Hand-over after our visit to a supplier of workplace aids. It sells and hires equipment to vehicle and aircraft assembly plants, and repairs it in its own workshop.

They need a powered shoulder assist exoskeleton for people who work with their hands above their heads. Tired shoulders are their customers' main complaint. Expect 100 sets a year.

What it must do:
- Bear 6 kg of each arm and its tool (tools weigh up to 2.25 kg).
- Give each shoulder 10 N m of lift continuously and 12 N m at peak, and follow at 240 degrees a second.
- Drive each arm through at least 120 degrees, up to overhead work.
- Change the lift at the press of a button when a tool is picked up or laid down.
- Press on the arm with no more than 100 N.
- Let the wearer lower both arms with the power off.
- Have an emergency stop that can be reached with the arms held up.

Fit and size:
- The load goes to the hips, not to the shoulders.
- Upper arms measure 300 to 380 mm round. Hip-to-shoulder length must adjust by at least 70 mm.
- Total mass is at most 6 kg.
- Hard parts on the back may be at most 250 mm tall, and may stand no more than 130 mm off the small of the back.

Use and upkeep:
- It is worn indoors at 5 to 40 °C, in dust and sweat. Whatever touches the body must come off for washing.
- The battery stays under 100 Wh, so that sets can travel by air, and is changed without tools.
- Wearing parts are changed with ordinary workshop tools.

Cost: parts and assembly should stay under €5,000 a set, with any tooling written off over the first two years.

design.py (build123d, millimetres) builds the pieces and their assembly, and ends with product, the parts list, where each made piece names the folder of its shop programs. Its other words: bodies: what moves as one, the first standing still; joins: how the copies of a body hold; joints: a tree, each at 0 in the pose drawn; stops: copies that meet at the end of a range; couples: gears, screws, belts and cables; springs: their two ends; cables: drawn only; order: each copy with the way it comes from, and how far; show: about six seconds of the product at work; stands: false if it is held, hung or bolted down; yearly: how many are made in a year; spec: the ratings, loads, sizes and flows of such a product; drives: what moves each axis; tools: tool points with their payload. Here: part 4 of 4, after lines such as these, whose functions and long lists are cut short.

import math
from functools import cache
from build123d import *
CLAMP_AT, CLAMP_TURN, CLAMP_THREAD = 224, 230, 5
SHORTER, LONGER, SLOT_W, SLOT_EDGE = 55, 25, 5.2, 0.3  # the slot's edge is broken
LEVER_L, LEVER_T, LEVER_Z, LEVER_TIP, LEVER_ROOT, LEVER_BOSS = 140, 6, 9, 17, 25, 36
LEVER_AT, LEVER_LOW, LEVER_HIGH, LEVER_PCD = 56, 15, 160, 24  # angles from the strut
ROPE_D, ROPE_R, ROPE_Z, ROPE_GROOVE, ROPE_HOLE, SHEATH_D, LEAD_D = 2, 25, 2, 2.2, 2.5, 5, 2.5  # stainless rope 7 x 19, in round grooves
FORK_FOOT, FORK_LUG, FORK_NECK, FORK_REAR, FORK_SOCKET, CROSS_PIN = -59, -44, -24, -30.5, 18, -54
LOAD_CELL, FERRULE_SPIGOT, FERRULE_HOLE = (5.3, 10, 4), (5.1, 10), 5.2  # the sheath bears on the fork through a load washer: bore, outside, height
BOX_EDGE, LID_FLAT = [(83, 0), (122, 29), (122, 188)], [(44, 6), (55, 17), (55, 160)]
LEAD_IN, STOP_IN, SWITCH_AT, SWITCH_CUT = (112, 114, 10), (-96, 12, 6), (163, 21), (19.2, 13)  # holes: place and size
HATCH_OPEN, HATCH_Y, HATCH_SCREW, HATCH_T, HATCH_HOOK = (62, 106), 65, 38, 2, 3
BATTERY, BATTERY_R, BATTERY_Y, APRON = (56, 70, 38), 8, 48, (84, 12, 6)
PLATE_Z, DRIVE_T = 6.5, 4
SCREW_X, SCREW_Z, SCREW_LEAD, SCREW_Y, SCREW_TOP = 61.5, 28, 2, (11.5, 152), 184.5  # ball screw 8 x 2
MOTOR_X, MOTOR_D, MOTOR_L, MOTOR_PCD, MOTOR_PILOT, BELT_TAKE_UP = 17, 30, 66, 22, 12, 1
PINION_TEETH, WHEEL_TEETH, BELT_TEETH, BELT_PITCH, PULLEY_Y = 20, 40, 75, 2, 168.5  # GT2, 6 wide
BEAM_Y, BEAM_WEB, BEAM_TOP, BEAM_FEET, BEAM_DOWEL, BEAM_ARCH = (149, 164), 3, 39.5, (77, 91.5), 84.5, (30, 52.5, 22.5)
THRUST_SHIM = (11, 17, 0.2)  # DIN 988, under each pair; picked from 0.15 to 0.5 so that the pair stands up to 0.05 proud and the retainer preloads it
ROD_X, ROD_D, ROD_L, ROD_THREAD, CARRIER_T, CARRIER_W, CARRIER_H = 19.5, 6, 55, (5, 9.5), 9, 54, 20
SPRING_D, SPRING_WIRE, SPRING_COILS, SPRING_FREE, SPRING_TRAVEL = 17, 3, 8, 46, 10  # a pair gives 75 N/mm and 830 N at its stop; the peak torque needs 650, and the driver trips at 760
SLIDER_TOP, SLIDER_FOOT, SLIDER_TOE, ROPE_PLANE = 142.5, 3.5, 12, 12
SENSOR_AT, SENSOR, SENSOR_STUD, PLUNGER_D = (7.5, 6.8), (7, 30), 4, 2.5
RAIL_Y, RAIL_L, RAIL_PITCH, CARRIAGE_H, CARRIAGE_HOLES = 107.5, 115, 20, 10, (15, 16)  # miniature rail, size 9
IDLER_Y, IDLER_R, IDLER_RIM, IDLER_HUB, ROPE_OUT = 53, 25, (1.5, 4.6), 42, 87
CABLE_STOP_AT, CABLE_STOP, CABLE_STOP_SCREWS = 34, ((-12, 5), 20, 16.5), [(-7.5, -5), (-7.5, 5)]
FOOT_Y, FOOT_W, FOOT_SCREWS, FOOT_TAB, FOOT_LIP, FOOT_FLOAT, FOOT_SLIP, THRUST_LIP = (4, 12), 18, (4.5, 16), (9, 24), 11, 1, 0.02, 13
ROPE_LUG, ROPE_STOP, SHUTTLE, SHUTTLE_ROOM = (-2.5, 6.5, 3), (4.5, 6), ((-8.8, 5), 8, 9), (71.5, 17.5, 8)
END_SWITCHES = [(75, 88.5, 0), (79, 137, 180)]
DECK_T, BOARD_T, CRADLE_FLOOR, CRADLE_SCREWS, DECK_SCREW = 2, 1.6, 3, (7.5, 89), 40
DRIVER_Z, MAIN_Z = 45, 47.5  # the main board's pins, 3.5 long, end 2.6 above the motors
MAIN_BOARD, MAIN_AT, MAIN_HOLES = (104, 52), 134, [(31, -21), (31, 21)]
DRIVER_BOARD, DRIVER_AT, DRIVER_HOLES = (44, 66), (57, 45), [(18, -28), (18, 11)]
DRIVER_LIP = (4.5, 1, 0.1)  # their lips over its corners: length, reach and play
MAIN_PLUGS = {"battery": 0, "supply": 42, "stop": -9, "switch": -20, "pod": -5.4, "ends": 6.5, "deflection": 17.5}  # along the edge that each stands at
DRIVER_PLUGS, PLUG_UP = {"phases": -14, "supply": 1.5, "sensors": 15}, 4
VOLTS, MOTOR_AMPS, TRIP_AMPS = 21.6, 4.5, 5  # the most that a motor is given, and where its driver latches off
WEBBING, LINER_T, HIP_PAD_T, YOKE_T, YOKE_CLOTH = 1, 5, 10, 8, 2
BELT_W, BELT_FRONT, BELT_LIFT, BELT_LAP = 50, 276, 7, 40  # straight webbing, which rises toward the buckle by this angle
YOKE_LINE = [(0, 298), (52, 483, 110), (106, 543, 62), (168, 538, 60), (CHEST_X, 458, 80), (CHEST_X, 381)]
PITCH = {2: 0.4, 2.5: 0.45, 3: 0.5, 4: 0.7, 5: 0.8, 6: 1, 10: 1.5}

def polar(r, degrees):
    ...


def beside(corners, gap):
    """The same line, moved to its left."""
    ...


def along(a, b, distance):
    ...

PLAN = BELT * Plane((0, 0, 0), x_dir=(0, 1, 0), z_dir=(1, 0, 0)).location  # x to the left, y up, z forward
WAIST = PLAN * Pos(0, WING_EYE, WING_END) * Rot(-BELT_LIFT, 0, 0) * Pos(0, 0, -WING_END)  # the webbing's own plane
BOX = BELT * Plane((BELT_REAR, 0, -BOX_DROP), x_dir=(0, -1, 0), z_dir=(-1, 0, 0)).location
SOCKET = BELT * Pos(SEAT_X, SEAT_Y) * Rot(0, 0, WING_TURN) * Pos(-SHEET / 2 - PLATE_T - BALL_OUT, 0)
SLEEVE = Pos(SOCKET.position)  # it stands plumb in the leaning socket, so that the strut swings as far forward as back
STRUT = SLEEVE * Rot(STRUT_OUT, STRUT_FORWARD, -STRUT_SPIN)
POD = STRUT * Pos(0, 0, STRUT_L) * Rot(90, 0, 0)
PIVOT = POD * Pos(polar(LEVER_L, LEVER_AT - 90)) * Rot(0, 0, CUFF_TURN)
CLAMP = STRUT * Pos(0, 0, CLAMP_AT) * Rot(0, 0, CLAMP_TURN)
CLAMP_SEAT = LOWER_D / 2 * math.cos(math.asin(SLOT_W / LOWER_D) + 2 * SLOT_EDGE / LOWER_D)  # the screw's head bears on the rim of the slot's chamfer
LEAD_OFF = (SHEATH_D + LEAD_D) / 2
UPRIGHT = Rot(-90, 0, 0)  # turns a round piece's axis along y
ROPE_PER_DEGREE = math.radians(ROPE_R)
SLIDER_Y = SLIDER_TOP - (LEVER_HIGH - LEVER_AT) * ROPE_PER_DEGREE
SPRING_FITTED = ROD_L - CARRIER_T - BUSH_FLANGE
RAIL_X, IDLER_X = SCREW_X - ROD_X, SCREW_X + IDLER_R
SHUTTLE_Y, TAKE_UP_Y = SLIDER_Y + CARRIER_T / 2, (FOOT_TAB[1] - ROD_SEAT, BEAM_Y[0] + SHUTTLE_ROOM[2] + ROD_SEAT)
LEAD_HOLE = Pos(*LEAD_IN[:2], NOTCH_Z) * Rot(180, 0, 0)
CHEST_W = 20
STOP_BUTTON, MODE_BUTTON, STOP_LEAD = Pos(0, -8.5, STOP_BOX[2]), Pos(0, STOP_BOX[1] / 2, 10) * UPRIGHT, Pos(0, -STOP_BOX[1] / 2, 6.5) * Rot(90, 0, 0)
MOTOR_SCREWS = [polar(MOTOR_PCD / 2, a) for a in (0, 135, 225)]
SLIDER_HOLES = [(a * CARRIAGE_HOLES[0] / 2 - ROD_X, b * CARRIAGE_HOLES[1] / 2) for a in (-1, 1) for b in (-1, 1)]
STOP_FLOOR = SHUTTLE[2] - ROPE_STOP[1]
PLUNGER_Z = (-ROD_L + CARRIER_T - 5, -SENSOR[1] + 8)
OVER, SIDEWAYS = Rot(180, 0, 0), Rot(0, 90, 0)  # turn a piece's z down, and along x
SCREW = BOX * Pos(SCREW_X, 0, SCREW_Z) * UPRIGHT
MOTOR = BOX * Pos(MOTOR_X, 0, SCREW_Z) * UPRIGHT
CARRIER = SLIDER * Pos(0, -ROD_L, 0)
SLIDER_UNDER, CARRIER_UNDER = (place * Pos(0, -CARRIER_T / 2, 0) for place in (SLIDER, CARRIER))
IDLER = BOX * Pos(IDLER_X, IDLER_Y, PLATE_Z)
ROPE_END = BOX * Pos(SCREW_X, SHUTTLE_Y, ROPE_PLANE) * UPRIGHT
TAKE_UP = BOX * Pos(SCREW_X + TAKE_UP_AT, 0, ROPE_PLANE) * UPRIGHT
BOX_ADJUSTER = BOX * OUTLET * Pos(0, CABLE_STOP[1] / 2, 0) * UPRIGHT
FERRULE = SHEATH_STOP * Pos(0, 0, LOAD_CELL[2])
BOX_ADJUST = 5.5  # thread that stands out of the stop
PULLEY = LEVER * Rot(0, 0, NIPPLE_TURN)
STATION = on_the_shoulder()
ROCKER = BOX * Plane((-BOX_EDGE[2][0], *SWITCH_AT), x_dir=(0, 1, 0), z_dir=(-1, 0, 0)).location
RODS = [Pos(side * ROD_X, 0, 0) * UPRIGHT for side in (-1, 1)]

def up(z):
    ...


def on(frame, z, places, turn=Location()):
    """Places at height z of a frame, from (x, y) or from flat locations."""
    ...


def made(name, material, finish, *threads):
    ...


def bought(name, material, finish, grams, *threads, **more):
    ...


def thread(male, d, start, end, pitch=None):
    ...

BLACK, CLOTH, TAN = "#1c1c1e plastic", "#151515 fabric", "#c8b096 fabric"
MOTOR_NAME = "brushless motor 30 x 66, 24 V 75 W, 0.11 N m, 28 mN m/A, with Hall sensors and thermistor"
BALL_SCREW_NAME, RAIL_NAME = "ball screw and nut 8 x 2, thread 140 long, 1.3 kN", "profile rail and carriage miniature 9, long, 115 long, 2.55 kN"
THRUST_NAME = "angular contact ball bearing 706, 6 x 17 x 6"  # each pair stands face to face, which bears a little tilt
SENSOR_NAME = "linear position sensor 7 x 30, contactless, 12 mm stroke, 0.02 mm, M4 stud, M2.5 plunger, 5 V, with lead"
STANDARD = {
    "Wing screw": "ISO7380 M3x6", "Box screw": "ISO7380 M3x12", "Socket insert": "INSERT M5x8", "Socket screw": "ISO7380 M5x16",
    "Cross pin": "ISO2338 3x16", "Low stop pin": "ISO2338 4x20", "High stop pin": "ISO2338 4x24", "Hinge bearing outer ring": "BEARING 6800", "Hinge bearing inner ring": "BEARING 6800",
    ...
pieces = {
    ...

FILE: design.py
    **made("Belt hem", "fabric", CLOTH), **made("Chest strap hem", "fabric", CLOTH), **made("Stop box", "PA12", BLACK), **made("Stop box back", "PA12", BLACK),
    **{name: {"bought": size} for name, size in STANDARD.items()},
    **{name: {"bought": size, "finish": "stainless steel"} for name, size in (("Clamp screw", "ISO7380 M5x6"), ("Pivot screw", "ISO7380 M5x10"), ("Plate screw", "ISO7380 M4x8"))},
    "Hinge encoder": bought("absolute magnetic encoder, on-axis, 14 bit, 5 V, with lead", "pa66", "black plastic", 5),
    "Load cell": bought("load washer 10 x 5.3 x 4, strain gauge bridge, 1 kN, 1.5 mV/V, 5 V, with lead", "stainless steel", "stainless steel", 1.7),
    "Shaft magnet": bought("disc magnet 6 x 2.5, magnetised across its diameter", "neodymium", "nickel", 0.53),
    "Rope nipple": bought("barrel nipple 5 x 8, swaged on a 2 mm rope", "stainless steel", "stainless steel", 1.1),
    "Rope stop": bought("stop nipple 4.5 x 6, swaged on a 2 mm rope", "stainless steel", "stainless steel", 0.7),
    "Pivot bush": bought("flanged composite bush 10 x 12 x 12, flange 18", "mild steel strip with sintered bronze and PTFE lining", "tin-plated steel", 4.3),
    "Pivot washer": bought("plain washer 5.3 x 16 x 1, stainless", "stainless steel", "stainless steel", 1.4),
    "Thrust washer": bought("plain bearing thrust washer 10 x 16 x 1, acetal", "pom", "#b9b9b6 plastic", 0.17),
    "Disc spring": bought("disc spring DIN 2093 C, 16 x 8.2 x 0.4, 154 N", "spring steel 51CrV4", "phosphated, dark grey", 0.47, flexible=True),
    "Keeper": bought("round spacer M3 x 8, bore 3.2, outside 6, nylon", "pa6", "natural white nylon", 0.19),
    "Guide rod": bought("shoulder screw ISO 7379 6 x 55, M5, 12.9", "alloy steel 12.9", "blackened steel", 15.9, thread(True, ROD_THREAD[0], 0, -ROD_THREAD[1])),
    "Thumb screw": bought("knurled thumb screw M3 x 6, low, head 12 x 2.5", "stainless steel 303", "stainless steel", 2.4, thread(True, 3, 0, -6)),
    **{name: bought(f"rubber grommet for a {hole} mm hole, {hole} x {lead}, 2.5 mm panel", "rubber", "black rubber", 0.4, flexible=True)
       for name, hole, lead in (("Grommet", LEAD_IN[2], LEAD_D), ("Stop lead grommet", STOP_IN[2], 3))},
    "Power switch": bought("snap-in power switch 21 x 15, 1-pole, 24 V 6 A", "pa66", "black plastic", 4),
    "Rail": bought(RAIL_NAME, "bearing steel", "ground steel", 44),
    "Carriage": bought(RAIL_NAME, "bearing steel", "ground steel", 26, *[thread(False, 3, (x + ROD_X, y, CARRIAGE_H), (x + ROD_X, y, CARRIAGE_H - 3)) for x, y in SLIDER_HOLES]),
    "Deflection sensor": bought(SENSOR_NAME, "stainless steel", "stainless steel", 7, thread(True, SENSOR_STUD, 0, CARRIER_T - 1)),
    "Sensor plunger": bought(SENSOR_NAME, "stainless steel", "stainless steel", 1.1, thread(True, PLUNGER_D, PLUNGER_Z[0], PLUNGER_Z[0] + 6)),
    "Ball screw": bought(BALL_SCREW_NAME, "bearing steel", "bright steel", 61, thread(True, 6, BEAM_Y[1] - 1, PULLEY_Y - 0.5, 0.75)),
    "Ball nut": bought(BALL_SCREW_NAME, "bearing steel", "grey steel", 19),
    "Thrust bearing outer ring": bought(THRUST_NAME, "bearing steel", "ground steel", 4.2), "Thrust bearing inner ring": bought(THRUST_NAME, "bearing steel", "ground steel", 1.8),
    "Bearing shim": bought("shim ring {} x {} x {}, steel, DIN 988".format(*THRUST_SHIM), "steel", "bright steel", 0.2),
    "Motor stator": bought(MOTOR_NAME, "steel", "blackened steel", 235, *[thread(False, 3, (p.X, p.Y, 0), (p.X, p.Y, -4.5)) for p in MOTOR_SCREWS]),
    "Motor rotor": bought(MOTOR_NAME, "steel", "bright steel", 5),
    **{name: bought(f"timing pulley GT2, {teeth} teeth, 6 mm belt, bore 5", "aluminium 6061", "aluminium", grams, thread(False, 3, (2.5, 0, 12.5), (8, 0, 12.5)))
       for name, teeth, grams in (("Motor pulley", PINION_TEETH, 6), ("Screw pulley", WHEEL_TEETH, 15))},
    "Timing belt": bought(f"timing belt round-tooth 2 mm, 6 wide, endless, {BELT_TEETH * BELT_PITCH} long, {BELT_TEETH} teeth", "rubber", "black rubber", 1.2, flexible=True),
    "Circlip": bought("shaft circlip DIN 471 25 x 1.2, groove 23.9 x 1.3", "spring steel", "blackened spring steel", 1.84, flexible=True),
    "End switch": bought("inductive end switch 8 x 18, factor 1, 2 mm range, NPN, 5 to 24 V, with lead", "pa66", "orange plastic", 3),
    "Battery": bought("lithium-ion battery pack 6S1P 18650, 21.6 V 3.4 Ah 10 A, with protection board and thermistor", "lithium cells", "blue plastic", 330),
    **{f"{use} buckle {half}": bought(f"side-release buckle {width} mm, acetal, black", "pom", "black plastic", grams)
       for use, width, weights in (("Belt", BELT_W, (12.2, 10.8)), ("Chest", CHEST_W, (2.1, 1.9))) for half, grams in zip(("socket", "plug"), weights)},
    "Ladder lock": bought("ladder lock 25 mm, acetal, black", "pom", "black plastic", 2.5),
    "Stop button": bought("emergency stop button 16 mm, short body, latching, 1 NC, 24 V 2 A", "pa66", "red plastic", 14, thread(True, 16, 0, -12, 1)),
    "Stop button nut": bought("ring nut M16 x 1", "pa66", "black plastic", 0.6, thread(False, 16, 0, -4, 1)),
    "Mode button": bought("push button 7 mm, momentary, 24 V 0.5 A", "pa66", "black plastic", 2.5, thread(True, 7, 3, -2, 0.75)),
    "Mode button nut": bought("panel nut M7 x 0.75", "brass", "nickel", 0.5, thread(False, 7, 0, 2, 0.75))}

HANDED = {name[6:].capitalize() for name in pieces if name.startswith("Right ")}
PER_SIDE = {"Socket insert": 4, "Socket screw": 4, "Bumper": 2, "Hinge bearing outer ring": 2, "Hinge bearing inner ring": 2, "Cheek screw": 2, "Shell screw": 2, "Cover screw": 3, "Encoder screw": 2,
            "Idler screw": 3, "Spar screw": 3, "Lever screw": 3, "Rail screw": 6, "Slider screw": 4, "Guide rod": 2, "Series spring": 2, "Rod bush": 2, "Nut screw": 2, "Beam screw": 2,
            "Thrust bearing outer ring": 2, "Thrust bearing inner ring": 2, "Retainer screw": 2, "Foot screw": 2, "Motor screw": 3, "Set screw": 2, "Cable stop screw": 2, "End switch": 2, "End switch screw": 2}


class Side:
    """Names, points and directions of the right side, or of its mirror image. "Bumper" is all of that side's copies, "Bumper 2" the second."""

    def __init__(self, name):
        self.name, self.left = name, name == "left"

    def __call__(self, word):
        return f"{self.name} {word}"

    def all(self, *names):
        out = []
        for name in names:
            if name[-2] == "-" or name[0] == "@":
                out.append(name)
            elif name in HANDED:
                out.append(f"{self.name.capitalize()} {name.lower()}-1")
            else:
                piece, which = (name[:-2], [int(name[-1])]) if name[-1].isdigit() else (name, None)
                count = PER_SIDE.get(piece, 1)
                out += [f"{piece}-{self.left * count + k}" for k in which or range(1, count + 1)]
        return out

    def flip(self, v):
        return [round(v.X, 4), round(-v.Y if self.left else v.Y, 4), round(v.Z, 4)]

    def at(self, frame, x=0, y=0, z=0):
        return self.flip((frame * Pos(x, y, z)).position)

    def way(self, frame, x=0, y=0, z=0):
        return self.flip((frame * Pos(x, y, z)).position - frame.position)

    def joint(self, name, kind, on, moves, frame, span=None, sense=1, **more):
        axis = self.way(frame, z=-sense if self.left and kind == "hinge" else sense)
        return {"name": self(name), "type": kind, "on": on if on == "frame" else self(on), "moves": self(moves), "at": self.at(frame), "axis": axis, **({"range": span} if span else {}), **more}

    def put(self, names, frame=None, way=(0, 0, 1), travel=20, **more):
        return {"put": self.all(*names.split(", ")), **({"from": self.way(frame, *way), "travel": travel} if frame else {}), **more}

    def span(self, ends):
        return sorted(-a if self.left else a for a in ends)

    def group(self, name, *steps):
        return {"group": self(name), "steps": list(steps)}


RIGHT, LEFT = SIDES = Side("right"), Side("left")
MOVING = {
    "strut": ["Ball stud", "Foot plug", "Lower tube", "Guide bush"],
    "pod": ["Upper tube", "Piston", "Fork", "Cheek", "Pod shell", "Pod cover", "Cross pin", "Low stop pin", "High stop pin", "Bumper", "Hinge bearing outer ring", "Cheek screw", "Shell screw",
            "Cover screw", "Hinge encoder", "Encoder screw", "Load cell", "Sheath ferrule"],
    "clamp screw": ["Clamp screw"],
    "lever": ["Lever", "Lever screw", "Pulley", "Hinge shaft", "Shaft magnet", "Hinge bearing inner ring", "Rope nipple", "Pivot bush", "Thrust washer"],
    "cuff": ["Cuff", "Pivot pin", "Pivot washer", "Pivot screw", "Cuff pad", "Cuff strap", "Hook tape"],
    "nut": ["Nut carrier", "Ball nut", "Nut screw", "Rod bush", "Sensor plunger"],
    "slider": ["Slider", "Carriage", "Slider screw", "Guide rod", "Deflection sensor"],
    "shuttle": ["Rope shuttle", "Rope stop"],
    "screw": ["Ball screw", "Thrust bearing inner ring", "Foot bearing inner ring", "Bearing nut", "Screw pulley", "Set screw 2"],
    "rotor": ["Motor rotor", "Motor pulley", "Set screw 1"],
    "idler": ["Idler", "Idler bearing outer ring"]}
# Screws in metal threads, the ball studs and bearing nuts go in with thread locker; socket caps, clamp screws, thumb screws and adjusters go in without.
JOINS = [
    *[(f"Socket insert {k}", "Socket", "press") for k in (1, 2, 3, 4)], ("Hatch insert", "Lid-1", "press"),  # all inserts are knurled and set with heat
    ("Upper seat", "Socket sleeve", "press"), ("Foot plug", "Lower tube", "glue"), ("Guide bush", "Lower tube", "press"), ("Piston", "Upper tube", "glue"),
    ("Cross pin", "Fork", "press"), ("Low stop pin", "Fork", "press"), ("High stop pin", "Fork", "press"), ("Bumper 1", "Low stop pin", "press"), ("Bumper 2", "High stop pin", "press"),
    ("Hinge bearing outer ring 1", "Fork", "press"), ("Hinge bearing outer ring 2", "Cheek", "press"), ("Hinge bearing inner ring 1", "Hinge shaft", "press"), ("Hinge bearing inner ring 2", "Hinge shaft", "press"),
    ("Hinge shaft", "Pulley", "press"), ("Shaft magnet", "Hinge shaft", "glue"), ("Pivot bush", "Lever", "press"), ("Pivot pin", "Cuff", "glue"),
    ("Rod bush 1", "Nut carrier", "press"), ("Rod bush 2", "Nut carrier", "press"), ("Nut stop", "Head beam-1", "press"), ("Beam dowel", "Drive plate-1", "press"),
    ("Foot bearing inner ring", "Ball screw", "press"), ("Idler bearing outer ring", "Idler", "press"), ("Idler bearing inner ring", "Idler post", "press"), ("Circlip", "Idler post", "snap"), ("Grommet", "Box-1", "snap"),
    ("Cuff pad", "Cuff", "glue"), ("Liner", "Hip wing", "glue"),  # these and the lumbar pad sit on hook-and-loop tape, and come off for washing and to bare the screws
    ("Hip pad", "Liner", "glue"), ("Loop tongue", "Liner", "sew"), ("Loop flap", "Liner", "sew"),  # the flap also closes on its tongue with hook-and-loop
    ("Lock tab", "Yoke-1", "sew"), ("Belt keeper", "Front strap", "sew"), ("Hook tape", "Cuff strap", "sew"), ("Chest strap", "Yoke-1", "sew")]
SHOULDER_RANGE = [LEVER_LOW - LEVER_AT, LEVER_HIGH - LEVER_AT]
STROKE = [a * ROPE_PER_DEGREE for a in SHOULDER_RANGE]
HIP_TILT, HIP_LEAN, HIP_TURN = (-34.5, 28.5), (-26, 17), (-90, 48)  # lean and turn are negative outward; the sleeve's cone ends the swing, forward the socket plate, and inward the harness


def joints(s):
    return [
        s.joint("hip", "ball", "frame", "strut", STRUT, {"tilt": list(HIP_TILT), "lean": s.span(HIP_LEAN), "turn": s.span(HIP_TURN)}, holds_by=s.all("Lower seat", "Ball stud")),
        s.joint("strut length", "slide", "strut", "pod", CLAMP, [-SHORTER, LONGER], after={s("clamp"): 270}, holds_by=s.all("Clamp screw", "Lower tube")),
        s.joint("clamp", "screw", "pod", "clamp screw", CLAMP * Pos(CLAMP_SEAT, 0) * SIDEWAYS, [0, 2520], pitch=PITCH[CLAMP_THREAD], comes_out=True),
        s.joint("shoulder", "hinge", "pod", "lever", POD, SHOULDER_RANGE),
        s.joint("cuff pivot", "hinge", "lever", "cuff", PIVOT * up(LEVER_Z), holds_by="hand"),
        s.joint("slider travel", "slide", "frame", "slider", BOX * Pos(RAIL_X, SLIDER_Y, PLATE_Z + CARRIAGE_H) * UPRIGHT, STROKE),
        s.joint("shuttle travel", "slide", "frame", "shuttle", TAKE_UP * up(SHUTTLE_Y + SHUTTLE[2] / 2), STROKE),
        s.joint("spring travel", "slide", "slider", "nut", CARRIER * UPRIGHT, [0, SPRING_TRAVEL]),
        s.joint("screw turn", "hinge", "frame", "screw", SCREW * up(SCREW_Y[1])),
        s.joint("rotor turn", "hinge", "frame", "rotor", MOTOR * up(BEAM_Y[1])),
        s.joint("idler turn", "hinge", "frame", "idler", IDLER * up(ROPE_PLANE - PLATE_Z))]


def stops(s):
    ends = [("strut length", -SHORTER, "Clamp screw", "Lower tube"), ("strut length", LONGER, "Clamp screw", "Lower tube"), ("shoulder", SHOULDER_RANGE[0], "Lever", "Bumper 1"),
            ("shoulder", SHOULDER_RANGE[1], "Lever", "Bumper 2"), ("spring travel", 0, "Guide rod 1", "Nut carrier"), ("spring travel", SPRING_TRAVEL, "Slider", "Rod bush 1")]
    return [{"joint": s(joint), "at": value, "between": s.all(a, b)} for joint, value, a, b in ends]


def couples(s):
    return [*[{"follows": s(joint), "drive": s("shoulder"), "ratio": ROPE_PER_DEGREE, "cable": True} for joint in ("shuttle travel", "slider travel")],  # as while the slider bears on the shuttle
            {"follows": s("screw turn"), "drive": s("slider travel"), "ratio": (360 if s.left else -360) / SCREW_LEAD, "between": s.all("Ball screw", "Ball nut"), "unit": True},
            {"follows": s("rotor turn"), "drive": s("screw turn"), "between": s.all("Motor pulley", "Screw pulley"), "belt": s.all("Timing belt")[0]}]


def springs(s):
    series = [{"copy": copy, "from": [s("nut"), s.at(SLIDER_UNDER * rod, z=-SPRING_FITTED)], "to": [s("slider"), s.at(SLIDER_UNDER * rod)]} for copy, rod in zip(s.all("Series spring"), RODS)]
    return [*series, {"copy": s.all("Take-up spring")[0], "from": ["frame", s.at(TAKE_UP, z=FOOT_TAB[1])], "to": [s("shuttle"), s.at(TAKE_UP, z=SHUTTLE_Y)]}]


X, Y, Z, BELOW, BEHIND = (1, 0, 0), (0, 1, 0), (0, 0, 1), (0, -1, 0), (0, 0, -1)


def drive_steps(s):
    return [
        s.group("idler", s.put("Idler"), s.put("Idler bearing outer ring, Idler bearing inner ring", BOX, BEHIND), s.put("Idler post", BOX, BEHIND), s.put("Circlip", BOX, Z, 5)),
        s.put("@" + s("idler"), BOX), s.put("Idler screw", BOX), s.put("Cable stop, End switch", BOX), s.put("Cable stop screw", BOX, BEHIND), s.put("End switch screw", BOX),
        s.put("Rail", BOX), s.put("Rail screw", BOX), s.put("Carriage", BOX, Y, 100), s.put("Rope shuttle", BOX, Z, 30)]


def rope_steps(s):
    """The rope hangs from the pod. Its stop passes the lock nut and the cable stop, and the rope is laid round the idler, under the slider's lug and into the shuttle."""
    return [s.put("Adjuster nut", BOX, X), s.put("Rope stop", path=[s.way(BOX, y=ROPE_STOP[1] + 1), s.way(BOX, x=14), s.way(BOX, z=40)]),
            s.put("Adjuster", path=[s.way(BOX_ADJUSTER, z=28), s.way(BOX, x=20)]), s.put("Keeper", BOX, Z, 40), s.put("Keeper screw", BOX, Z, 40)]


def screw_steps(s):
    return [
        s.put("Slider", path=[s.way(BOX, y=-8), s.way(BOX, z=40)]), s.put("Slider screw", BOX), s.put("Deflection sensor, Sensor plunger", BOX, BELOW),
        s.group("carrier", s.put("Nut carrier"), s.put("Rod bush", BOX, Y, 50), s.put("Ball screw, Ball nut", BOX, BELOW, 160),
                s.put("Nut screw", BOX, BELOW), s.put("Series spring", BOX, Y, 45)),
        s.put("Take-up rod", BOX, BELOW, 170), s.put("Take-up spring", BOX, BELOW, 100), s.put("@" + s("carrier"), BOX, BELOW, 200), s.put("Guide rod", BOX, BELOW, 70),
        s.put("Bearing shim", BOX, Y, 40), s.put("Thrust bearing outer ring 1, Thrust bearing inner ring 1", BOX, Y, 40), s.put("Thrust bearing outer ring 2, Thrust bearing inner ring 2", BOX, Y, 35),
        s.put("Bearing nut", BOX, Y, 25), s.put("Retainer", BOX, Y, 25), s.put("Retainer screw", BOX, Y),
        s.put("Foot bearing outer ring, Foot bearing inner ring", BOX, BELOW), s.put("Foot block", BOX, BELOW, 30), s.put("Foot screw", BOX, BEHIND),
        s.put("Spar", BOX, Z, 35), s.put("Spar tie", BOX, Y, 25), s.put("Spar screw", BOX, Z, 35),
        s.put("Motor stator, Motor rotor", BOX, BELOW, 40), s.put("Motor screw", BOX, Y),
        s.group("pulleys", s.put("Motor pulley, Screw pulley"), s.put("Timing belt", in_place="wound")),  # the belt is too short to pass the flanges of mounted pulleys
        s.put("@" + s("pulleys"), BOX, Y), s.put("Set screw", BOX, X, 8)]


def stud_upright(s):
    stud, sleeve = (Vector(s.way(frame, z=1)) for frame in (STRUT, SLEEVE))
    return {"at": s.at(SOCKET), "axis": list(stud.cross(sleeve).normalized()), "angle": stud.get_angle(sleeve)}


def arm_steps(s):
    return [
        s.group("ball", s.put("Socket sleeve"), s.put("Upper seat", SLEEVE, BEHIND, 30), s.put("Ball stud", SLEEVE, BEHIND, 55, turn=stud_upright(s)),
                s.put("Ball seal", SLEEVE, BEHIND), s.put("Lower seat", SLEEVE, BEHIND), s.put("Disc spring", SLEEVE, BEHIND, 10), s.put("Socket cap", SLEEVE, BEHIND, 10)),
        s.group("socket", s.put("Socket"), s.put("Socket insert", SOCKET, X), s.put("@" + s("ball"), SLEEVE, Z, 45), s.put("Cap screw", SLEEVE, BEHIND)),
        s.put("Socket plate", SOCKET, (-1, 0, 0)), s.put("Plate screw", SOCKET, (-1, 0, 0)), s.put("@" + s("socket"), SOCKET, (-1, 0, 0)), s.put("Socket screw", SOCKET, X),
        s.group("arm", s.put("Fork"), s.put("Hinge bearing outer ring 1, Hinge bearing inner ring 1", POD), s.put("Low stop pin, High stop pin", POD), s.put("Bumper", POD),
                s.group("lever", s.put("Pulley"), s.put("Hinge shaft", POD, BEHIND, 30), s.put("Shaft magnet", POD, BEHIND), s.put("Lever", POD), s.put("Lever screw", POD), s.put("Pivot bush", POD, BEHIND)),
                s.put("@" + s("lever"), POD, Z, 40),
                s.group("cheek", s.put("Cheek"), s.put("Hinge bearing outer ring 2, Hinge bearing inner ring 2", POD, BEHIND)), s.put("@" + s("cheek"), POD), s.put("Cheek screw", POD),
                s.put("Hinge encoder", POD, BEHIND), s.put("Encoder screw", POD, BEHIND),
                s.put("Upper tube", STRUT, BEHIND, 25), s.put("Cross pin", POD),
                s.put("Rope nipple", POD), s.put("Load cell", POD, BELOW), s.put("Sheath ferrule", POD, BELOW),
                s.put("Pod shell", POD, BEHIND, 45), s.put("Shell screw", POD, BEHIND), s.put("Pod cover", POD, Z, 25), s.put("Cover screw", POD),
                s.put("Guide bush", STRUT, BEHIND, 80), s.put("Piston", STRUT, BEHIND, 25), s.put("Lower tube", STRUT, BEHIND, 100), s.put("Clamp screw", CLAMP, X, 10), s.put("Foot plug", STRUT, BEHIND, 25),
                s.group("cuff", s.put("Cuff"), s.put("Pivot pin", POD, BEHIND, 30), s.put("Cuff pad", POD, Y, 80), s.put("Cuff strap", in_place="threaded"), s.put("Hook tape", in_place="threaded")),
                s.put("@" + s("cuff"), POD, BEHIND), s.put("Thrust washer", POD), s.put("Pivot washer", POD), s.put("Pivot screw", POD)),
        s.put("@" + s("arm"), STRUT)]


def copies(name, count):
    return ", ".join(f"{name}-{k + 1}" for k in range(count))


def each(steps):
    return [step for s in SIDES for step in steps(s)]


put = RIGHT.put
order = [
    put("Back plate-1"), *each(lambda s: [s.put("Hip wing", BOX)]), {**put("Wing screw-1", PLAN), "put": copies("Wing screw", 8).split(", ")},
    {"group": "box", "steps": [put("Box-1"), put(copies("Lid insert", 4), BOX), *each(lambda s: [s.put("Grommet", BOX * LEAD_HOLE)]), put("Stop lead grommet-1", BOX, Y), put("Power switch-1", ROCKER)]},
    put("@box", BOX),
    {"group": "drives", "steps": [put("Drive plate-1"), *each(drive_steps), put(copies("Beam dowel", 2), BOX),
                                  {"group": "beam", "steps": [put("Head beam-1"), put(copies("Nut stop", 2), BOX, BELOW)]}, put("@beam", BOX, Z, 40),
                                  *each(lambda s: [s.put("Beam screw", BOX, BEHIND)]), *each(screw_steps)]},
    put("@drives", BOX, Z, 50), put(copies("Box screw", 4), PLAN),
    *each(arm_steps), *each(rope_steps),
    put("Deck-1", BOX, Z, 45), put(copies("Cradle screw", 2) + ", " + copies("Deck screw", 2), BOX, Z, 45), put("Main board-1", BOX),
    put(copies("Driver board", 2), path=[RIGHT.way(BOX, y=-DRIVER_LIP[0]), RIGHT.way(BOX, z=20)]),
    {**put("Board screw-1", BOX), "put": copies("Board screw", 12).split(", ")},
    {"group": "lid", "steps": [put("Lid-1"), put(copies("Hatch insert", 2), BOX)]}, put("@lid", BOX, Z, 35), put(copies("Lid screw", 4), BOX),
    {"group": "pack", "steps": [put("Battery-1"), put("Battery loop-1", BOX, Z, 40)]}, put("@pack", BOX, Z, 60),
    put("Hatch-1", path=[RIGHT.way(BOX, y=HATCH_HOOK - 0.2), RIGHT.way(BOX, z=25)]), put(copies("Thumb screw", 2), BOX),
    put("Lumbar pad-1", PLAN), *each(lambda s: [s.put("Liner", PLAN, (1, 0, 1)), s.put("Hip pad", PLAN, X), s.put("Loop tongue", in_place="wound"), s.put("Loop flap", in_place="wound")]),
    put("Belt buckle socket-1, Belt buckle plug-1", PLAN), *each(lambda s: [s.put("Belt", in_place="threaded")]), put("Belt hem-1", in_place="wound"),
    {"group": "harness", "steps": [put("Yoke-1"), put("Stop box back-1", STATION), put("Yoke pad-1", Location(), BEHIND), put("Chest buckle socket-1, Chest buckle plug-1", Location(), X),
                                   *each(lambda s: [s.put("Ladder lock", Location(), X), s.put("Lock tab", in_place="threaded"), s.put("Chest strap", in_place="threaded")]),
                                   put("Chest strap hem-1", in_place="wound")]},
    put("@harness", Location(), Z, 100), put("Back strap-1", in_place="threaded"), *each(lambda s: [s.put("Front strap", in_place="threaded"), s.put("Belt keeper", WAIST)]),
    {"group": "stop box", "steps": [put("Stop box-1"), put("Mode button-1", path=[RIGHT.way(STATION, y=-11), RIGHT.way(STATION, z=-25)]), put("Mode button nut-1", STATION, Y),
                                    put("Stop button nut-1", STATION, BEHIND, 30), put("Stop button-1", STATION, Z, 30), put("Stop lead grommet-2", STATION, BELOW)]},
    put("@stop box", STATION, Z, 30), put(copies("Stop box screw", 2), STATION)]


def spot(frame, x=0, y=0, z=0):
    return (frame * Pos(x, y, z)).position


def in_box(*points):
    return [spot(BOX, *p) for p in points]


def run(s, body, radius, *corners):
    """Points and directions of a cable that is laid on one body, through corners that are rounded."""
    ways = [(b - a).normalized() for a, b in zip(corners, corners[1:])]
    points = [(corners[0], ways[0])]
    for tip, way_in, way_out in zip(corners[1:], ways, ways[1:]):
        reach = radius * math.tan(math.radians(way_in.get_angle(way_out)) / 2)
        points += [(tip - way_in * reach, way_in), (tip + way_out * reach, way_out)]
    points.append((corners[-1], ways[-1]))
    kept = [p for p, before in zip(points, [None] + points) if not before or (p[0] - before[0]).length > 0.5]
    return [[body if body == "frame" else s(body), s.flip(point), s.flip(way)] for point, way in kept]


def heading(s, body, frame, point, way):
    return [body if body == "frame" else s(body), s.at(frame, *point), s.way(frame, *way)]


def wrap(s, body, frame, r, z, *angles, sense=1):
    return [heading(s, body, frame, (*tuple(polar(r, a))[:2], z), tuple(polar(1, a + sense * 90))) for a in angles]


def cable(d, finish, *stretches):
    return {"d": d, "finish": finish, "through": [point for stretch in stretches for point in stretch]}

# The sheath, lined with PTFE, lies in one bow, with the least length that the hip's whole swing needs: 350 for struts set up to 425 long, as here. Struts set
# up to 395 take a rope and sheath of 320
SHEATH_BOW = [((-36, -129, 166), (-0.32, -0.62, 0.72)), ((-45, -160, 189), (-0.06, -0.89, 0.45)), ((-32, -224, 236), (0.25, -0.42, 0.87)),
              ((-23, -230, 274), (0.2, 0.13, 0.97)), ((-17, -214, 311), (0.09, 0.53, 0.84))]


def side_cables(s):
    hand, rubber = -1 if s.left else 1, "black rubber"
    edge, foot, top = MAIN_BOARD[0] / 2, MAIN_AT - MAIN_BOARD[1] / 2, DRIVER_AT[1] + DRIVER_BOARD[1] / 2
    phases, supply, sensors = (DRIVER_AT[0] + hand * DRIVER_PLUGS[plug] for plug in ("phases", "supply", "sensors"))
    pod, ends, deflection = (MAIN_AT + MAIN_PLUGS[plug] for plug in ("pod", "ends", "deflection"))
    main, driver, cell = MAIN_Z + PLUG_UP, DRIVER_Z + PLUG_UP, FORK_LUG - LOAD_CELL[2] / 2
    motor, probe, (low, high), (hole_x, hole_y, _) = SCREW_Z + MOTOR_D / 2, SLIDER_Y - 9, END_SWITCHES, LEAD_IN
    sheath = [*[heading(s, "frame", BOX_ADJUSTER, (0, 0, BOX_ADJUST + z), Z) for z in (2, 8)], *[heading(s, "strut", Location(), *bow) for bow in SHEATH_BOW],
              *[heading(s, "pod", FERRULE, (0, 0, z), BEHIND) for z in (20, 2)]]
    tied = [heading(s, "strut", Location(), tuple(Vector(point) + Vector(0, way[2], -way[1]).normalized() * (LEAD_OFF + 0.1)), tuple(-Vector(way))) for point, way in SHEATH_BOW[:0:-1]]
    under = ROPE_Z - LEAD_OFF - 0.1
    return [
        cable(SHEATH_D, rubber, sheath),
        cable(ROPE_D, "stainless steel", [heading(s, "shuttle", ROPE_END, (0, 0, STOP_FLOOR), BEHIND), heading(s, "slider", SLIDER_UNDER, (0, 0, ROPE_PLANE - SCREW_Z), BELOW)],
              wrap(s, "frame", IDLER, IDLER_R, ROPE_PLANE - PLATE_Z, 180, 240, 300, 270 + ROPE_OUT), [heading(s, "frame", BOX_ADJUSTER, (0, 0, -CABLE_STOP[1]), Z)], sheath,
              wrap(s, "pod", POD, ROPE_R, ROPE_Z, 180, 150, sense=-1), wrap(s, "lever", PULLEY, ROPE_R, ROPE_Z, 60, 0, sense=-1)),
        cable(LEAD_D, rubber, run(s, "pod", 8, *[spot(POD, *p) for p in ((0, -10, -12), (0, -24, -12), (-19, -44, -11), (-ROPE_R, -60, under), (-ROPE_R, -72, under))]), tied,
              [heading(s, "frame", BOX, (127, 143, 20), (-0.64, -0.77, 0))],
              run(s, "frame", 8, *in_box((hole_x + 4, hole_y + 14, 19.5), (hole_x, hole_y, 19), (hole_x, hole_y, 39.5), (92, pod, 45), (edge, pod, main)))),
        cable(1.2, rubber, run(s, "pod", 4, *[spot(POD, *p) for p in ((-ROPE_R, cell, ROPE_Z - LOAD_CELL[1] / 2), (-ROPE_R, cell, -7), (-22, -52, -6.4))])),
        cable(3, rubber, run(s, "frame", 10.4, *in_box((MOTOR_X, 100, motor), (MOTOR_X, 100, 56.5), (phases, 100, 54 if s.left else 56.5), (phases, top, driver)))),
        cable(2, "grey rubber", run(s, "frame", 7, *in_box((MOTOR_X, 104.5, motor), (MOTOR_X, 104.5, 60), (sensors, 104.5, 60 if s.left else 53), (sensors, top, driver)))),
        cable(4, rubber, run(s, "frame", 14, *in_box((MAIN_PLUGS["supply"], foot, main), (MAIN_PLUGS["supply"], foot - 7, main), (supply, top + 7, driver), (supply, top, driver)))),
        cable(2, "grey rubber", run(s, "slider", 7, *in_box((SCREW_X + SENSOR_AT[0] + 2, probe, 37.5), (78, probe, 38.5), (101, probe, 37.5), (101, probe - 8, 37.5))),
              run(s, "frame", 7.2, *in_box((101, 62, 37), (101, 54, 37), (116, 54, 37), (116, deflection, 37), (88, deflection, 46), (edge, deflection, main)))),
        cable(2, "grey rubber", run(s, "frame", 6.4, *in_box((low[0], low[1] + 9, 11), (low[0], 105, 11), (86, 118, 11), (86, ends - 1.1, 14), (99, ends - 1.1, 14), (99, ends - 1.1, 44), (edge, ends - 1.1, main)))),
        cable(2, "grey rubber", run(s, "frame", 6.4, *in_box((high[0] + 4, ends + 1.1, 13.5), (99, ends + 1.1, 13.5), (99, ends + 1.1, 44), (edge, ends + 1.1, main))))]


def stop_lead():
    """It is tacked to the yoke, over the shoulder and down beside the spine, clear of the pod, and hangs slack from there to the top of the box."""
    (x, z, _), lid, top, plug = STOP_IN, BOX_EDGE[2][1], MAIN_AT + MAIN_BOARD[1] / 2, MAIN_PLUGS["stop"]
    foot, back, neck = beside(YOKE_LINE, YOKE_T / 2 + 1.6)[:3]
    tacks = [Vector(a, y, b) for (a, b), y in ((along(neck, back, 36), 62), (back[:2], 42), (foot, 14))]
    return cable(3, "black rubber", run(RIGHT, "frame", 10.4, spot(STATION * STOP_LEAD, z=-12), spot(STATION * STOP_LEAD, z=2)), run(RIGHT, "frame", back[2], *tacks),
                 run(RIGHT, "frame", 10.4, *in_box((-50, lid + 24, 2), (x, lid + 12, z), (x, lid - 15, z), (x, lid - 15, 45), (plug, lid - 15, MAIN_Z + 1), (plug, top, MAIN_Z + PLUG_UP))))


def shared_cables():
    foot, top, tabs, main = MAIN_AT - MAIN_BOARD[1] / 2, MAIN_AT + MAIN_BOARD[1] / 2, 17 - BOX_EDGE[2][0], MAIN_Z + PLUG_UP
    pack = PLATE_Z + CRADLE_FLOOR + BATTERY[2] + 2  # its lead lies along its back, so that the pack lifts out before it is unplugged
    battery = in_box((-12, BATTERY_Y - BATTERY[1] / 2 + 4, pack), (-12, 80, pack), (0, 98, main), (MAIN_PLUGS["battery"], foot, main))
    switch = [in_box((tabs, y, SWITCH_AT[1]), (tabs + 6, y, SWITCH_AT[1]), (tabs + 6, top + 8 + k, 45), (MAIN_PLUGS["switch"] + k, top + 8 + k, main), (MAIN_PLUGS["switch"] + k, top, main))
              for k, y in ((-1, SWITCH_AT[0] - 3.5), (1, SWITCH_AT[0] + 3.5))]
    return [cable(4, "red rubber", run(RIGHT, "frame", 14, *battery)), stop_lead(), *[cable(1.5, "red rubber", run(RIGHT, "frame", 5, *wire)) for wire in switch]]


# Supply rails
#   Battery  21.6 V (18 to 25.2), 10 A: the pack, by its red lead to the main board's XT30 and a 10 A fuse. It comes out by the hatch to be charged.
#   Motors   21.6 V, 4.5 A peak each: a relay for each side (8 A at 30 V DC), then the 4 mm lead (Micro-Fit: plus, two returns, RUN, CAN pair) to that side's driver board.
#            Before a relay closes, the main controller charges the driver's capacitor for 0.2 s through 68 ohm and a 50 mA resettable fuse, and goes on only if the rail has risen.
#   Switched 21.6 V, 0.5 A: its own fuse and the power switch (two red wires). It feeds the 5 V converter and, through the stop button, two transistors of the main controller:
#            one for the precharge, and one for the relay coils and RUN.
#   5 V 2 A and 3.3 V 0.6 A: a converter and a regulator on each of the three boards.
# Each side
#   Motor: three 30 A half bridges on the driver board, with shunts in two phases, by the 3 mm lead (MR30). Its Hall sensors and thermistor: the driver's GH 6, by a 2 mm lead.
#          A third shunt and a comparator latch the bridges off at 5 A, with no controller's help, until RUN has been dropped.
#   Hinge encoder and load cell: the main board's GH 6. Their leads join in the pod; the one lead is tied along the sheath, and enters the box by a grommet in the notch.
#   Deflection sensor: the main board's GH 3, by a lead with a rolling loop. The two end switches share a GH 4.
# Stop and mode buttons: the main board's only GH 5, by the 3 mm lead from the left shoulder. The stop button and the power switch each cut a drive twice, whatever the controllers do:
# they drop its relay, and RUN, without which a gate holds the bridges off. The main controller can do the same; it reads the stop line and both motor rails, and finds a stuck contact.
# There is no brake and no fan: with the bridges off the motors coast, the ball screws back-drive, and the wearer lowers the arms against some 2 N m.
# The rope is a finished spare: its sheath is on it, both its ends are swaged, and it is proof-loaded to 1.2 kN. The load cell slides on over stop and sheath;
# pulley, fork, ferrule, adjuster, slider and shuttle are slotted, and take it from the side.
cables = each(side_cables) + shared_cables()


def arm_pose(s, shoulder, cuff, tilt, lean, turn, spring):
    hand = -1 if s.left else 1
    return {s("shoulder"): shoulder, s("cuff pivot"): cuff, s("hip.tilt"): tilt, s("hip.lean"): hand * lean, s("hip.turn"): hand * turn, s("spring travel"): spring}


HANGING, REACH, OVERHEAD, SPREAD = (0, 0, 0, 0, 0, 0), (50, 28, 5, -3, -8, 6.5), (94, 54, 9, -5, -12, 3), (62, 30, 3, -9, -50, 6)
product = {
    "name": "Shoulder assist exoskeleton", "yearly": 100, "pieces": pieces, "stands": False,
    "bodies": {"frame": ["Back plate-1"], **{s(body): s.all(*names) for s in SIDES for body, names in MOVING.items()}},
    "joins": [[*s.all(a, b), kind] for s in SIDES for a, b, kind in JOINS] + [[f"Lid insert-{k}", "Box-1", "press"] for k in (1, 2, 3, 4)] + [
        ["Stop lead grommet-1", "Box-1", "snap"], ["Stop lead grommet-2", "Stop box-1", "snap"], ["Stop box back-1", "Yoke-1", "sew"],
        ["Belt hem-1", "Left belt-1", "sew"], ["Chest strap hem-1", "Left chest strap-1", "sew"],
        ["Power switch-1", "Box-1", "snap"], ["Lumbar pad-1", "Back plate-1", "glue"], ["Back strap-1", "Yoke-1", "sew"], ["Yoke pad-1", "Yoke-1", "glue"],
        ["Battery-1", "Deck-1", "snap"], ["Battery loop-1", "Battery-1", "glue"]],
    "joints": each(joints), "stops": each(stops), "couples": each(couples), "springs": each(springs),
    # 0.11 N m x 2 (belt) x 78.5 (screw and pulley) x 0.86 (belt and screw) x 0.74 (sheath) = 11 N m; 12 N m take 4.3 A; 6,300 rpm give 240 degrees a second.
    # The load cell reads the rope's force beyond the sheath, so the drive makes up for the sheath's friction both ways, and the cuff presses with 90 N at most.
    # The springs limit no force. Should a driver run away, the main controller sees it on the load cell and drops the relays. Should both fail, the current trip ends the pull only from 14 N m up. Just under it the cuff presses with an estimated 270 N at the low end of the swing, and the separate force cut-out against that is still missing
    "drives": [{"joint": s("shoulder"), "by": s.all("Motor stator", "Motor rotor"), "rated": 10, "peak": 12, "speed": 240} for s in SIDES],
    "tools": [{"on": s.all("Cuff")[0], "at": s.at(PIVOT), "payload_kg": 6} for s in SIDES],  # what the cuff bears of an arm with a tool of 2.25 kg
    "cables": cables, "order": order,
    "show": [{"move": {**arm_pose(RIGHT, *right), **arm_pose(LEFT, *left)}, "seconds": seconds} for right, left, seconds in (
        (REACH, REACH, 1.2), (OVERHEAD, OVERHEAD, 1), (SPREAD, SPREAD, 1.2), (OVERHEAD, REACH, 1.1), (REACH, OVERHEAD, 1), (HANGING, HANGING, 1.5))],
    "spec": {"grams": 4500, "volts": VOLTS,
             "loads": [{"joint": s("shoulder"), "newton_metres": 12} for s in SIDES]}}
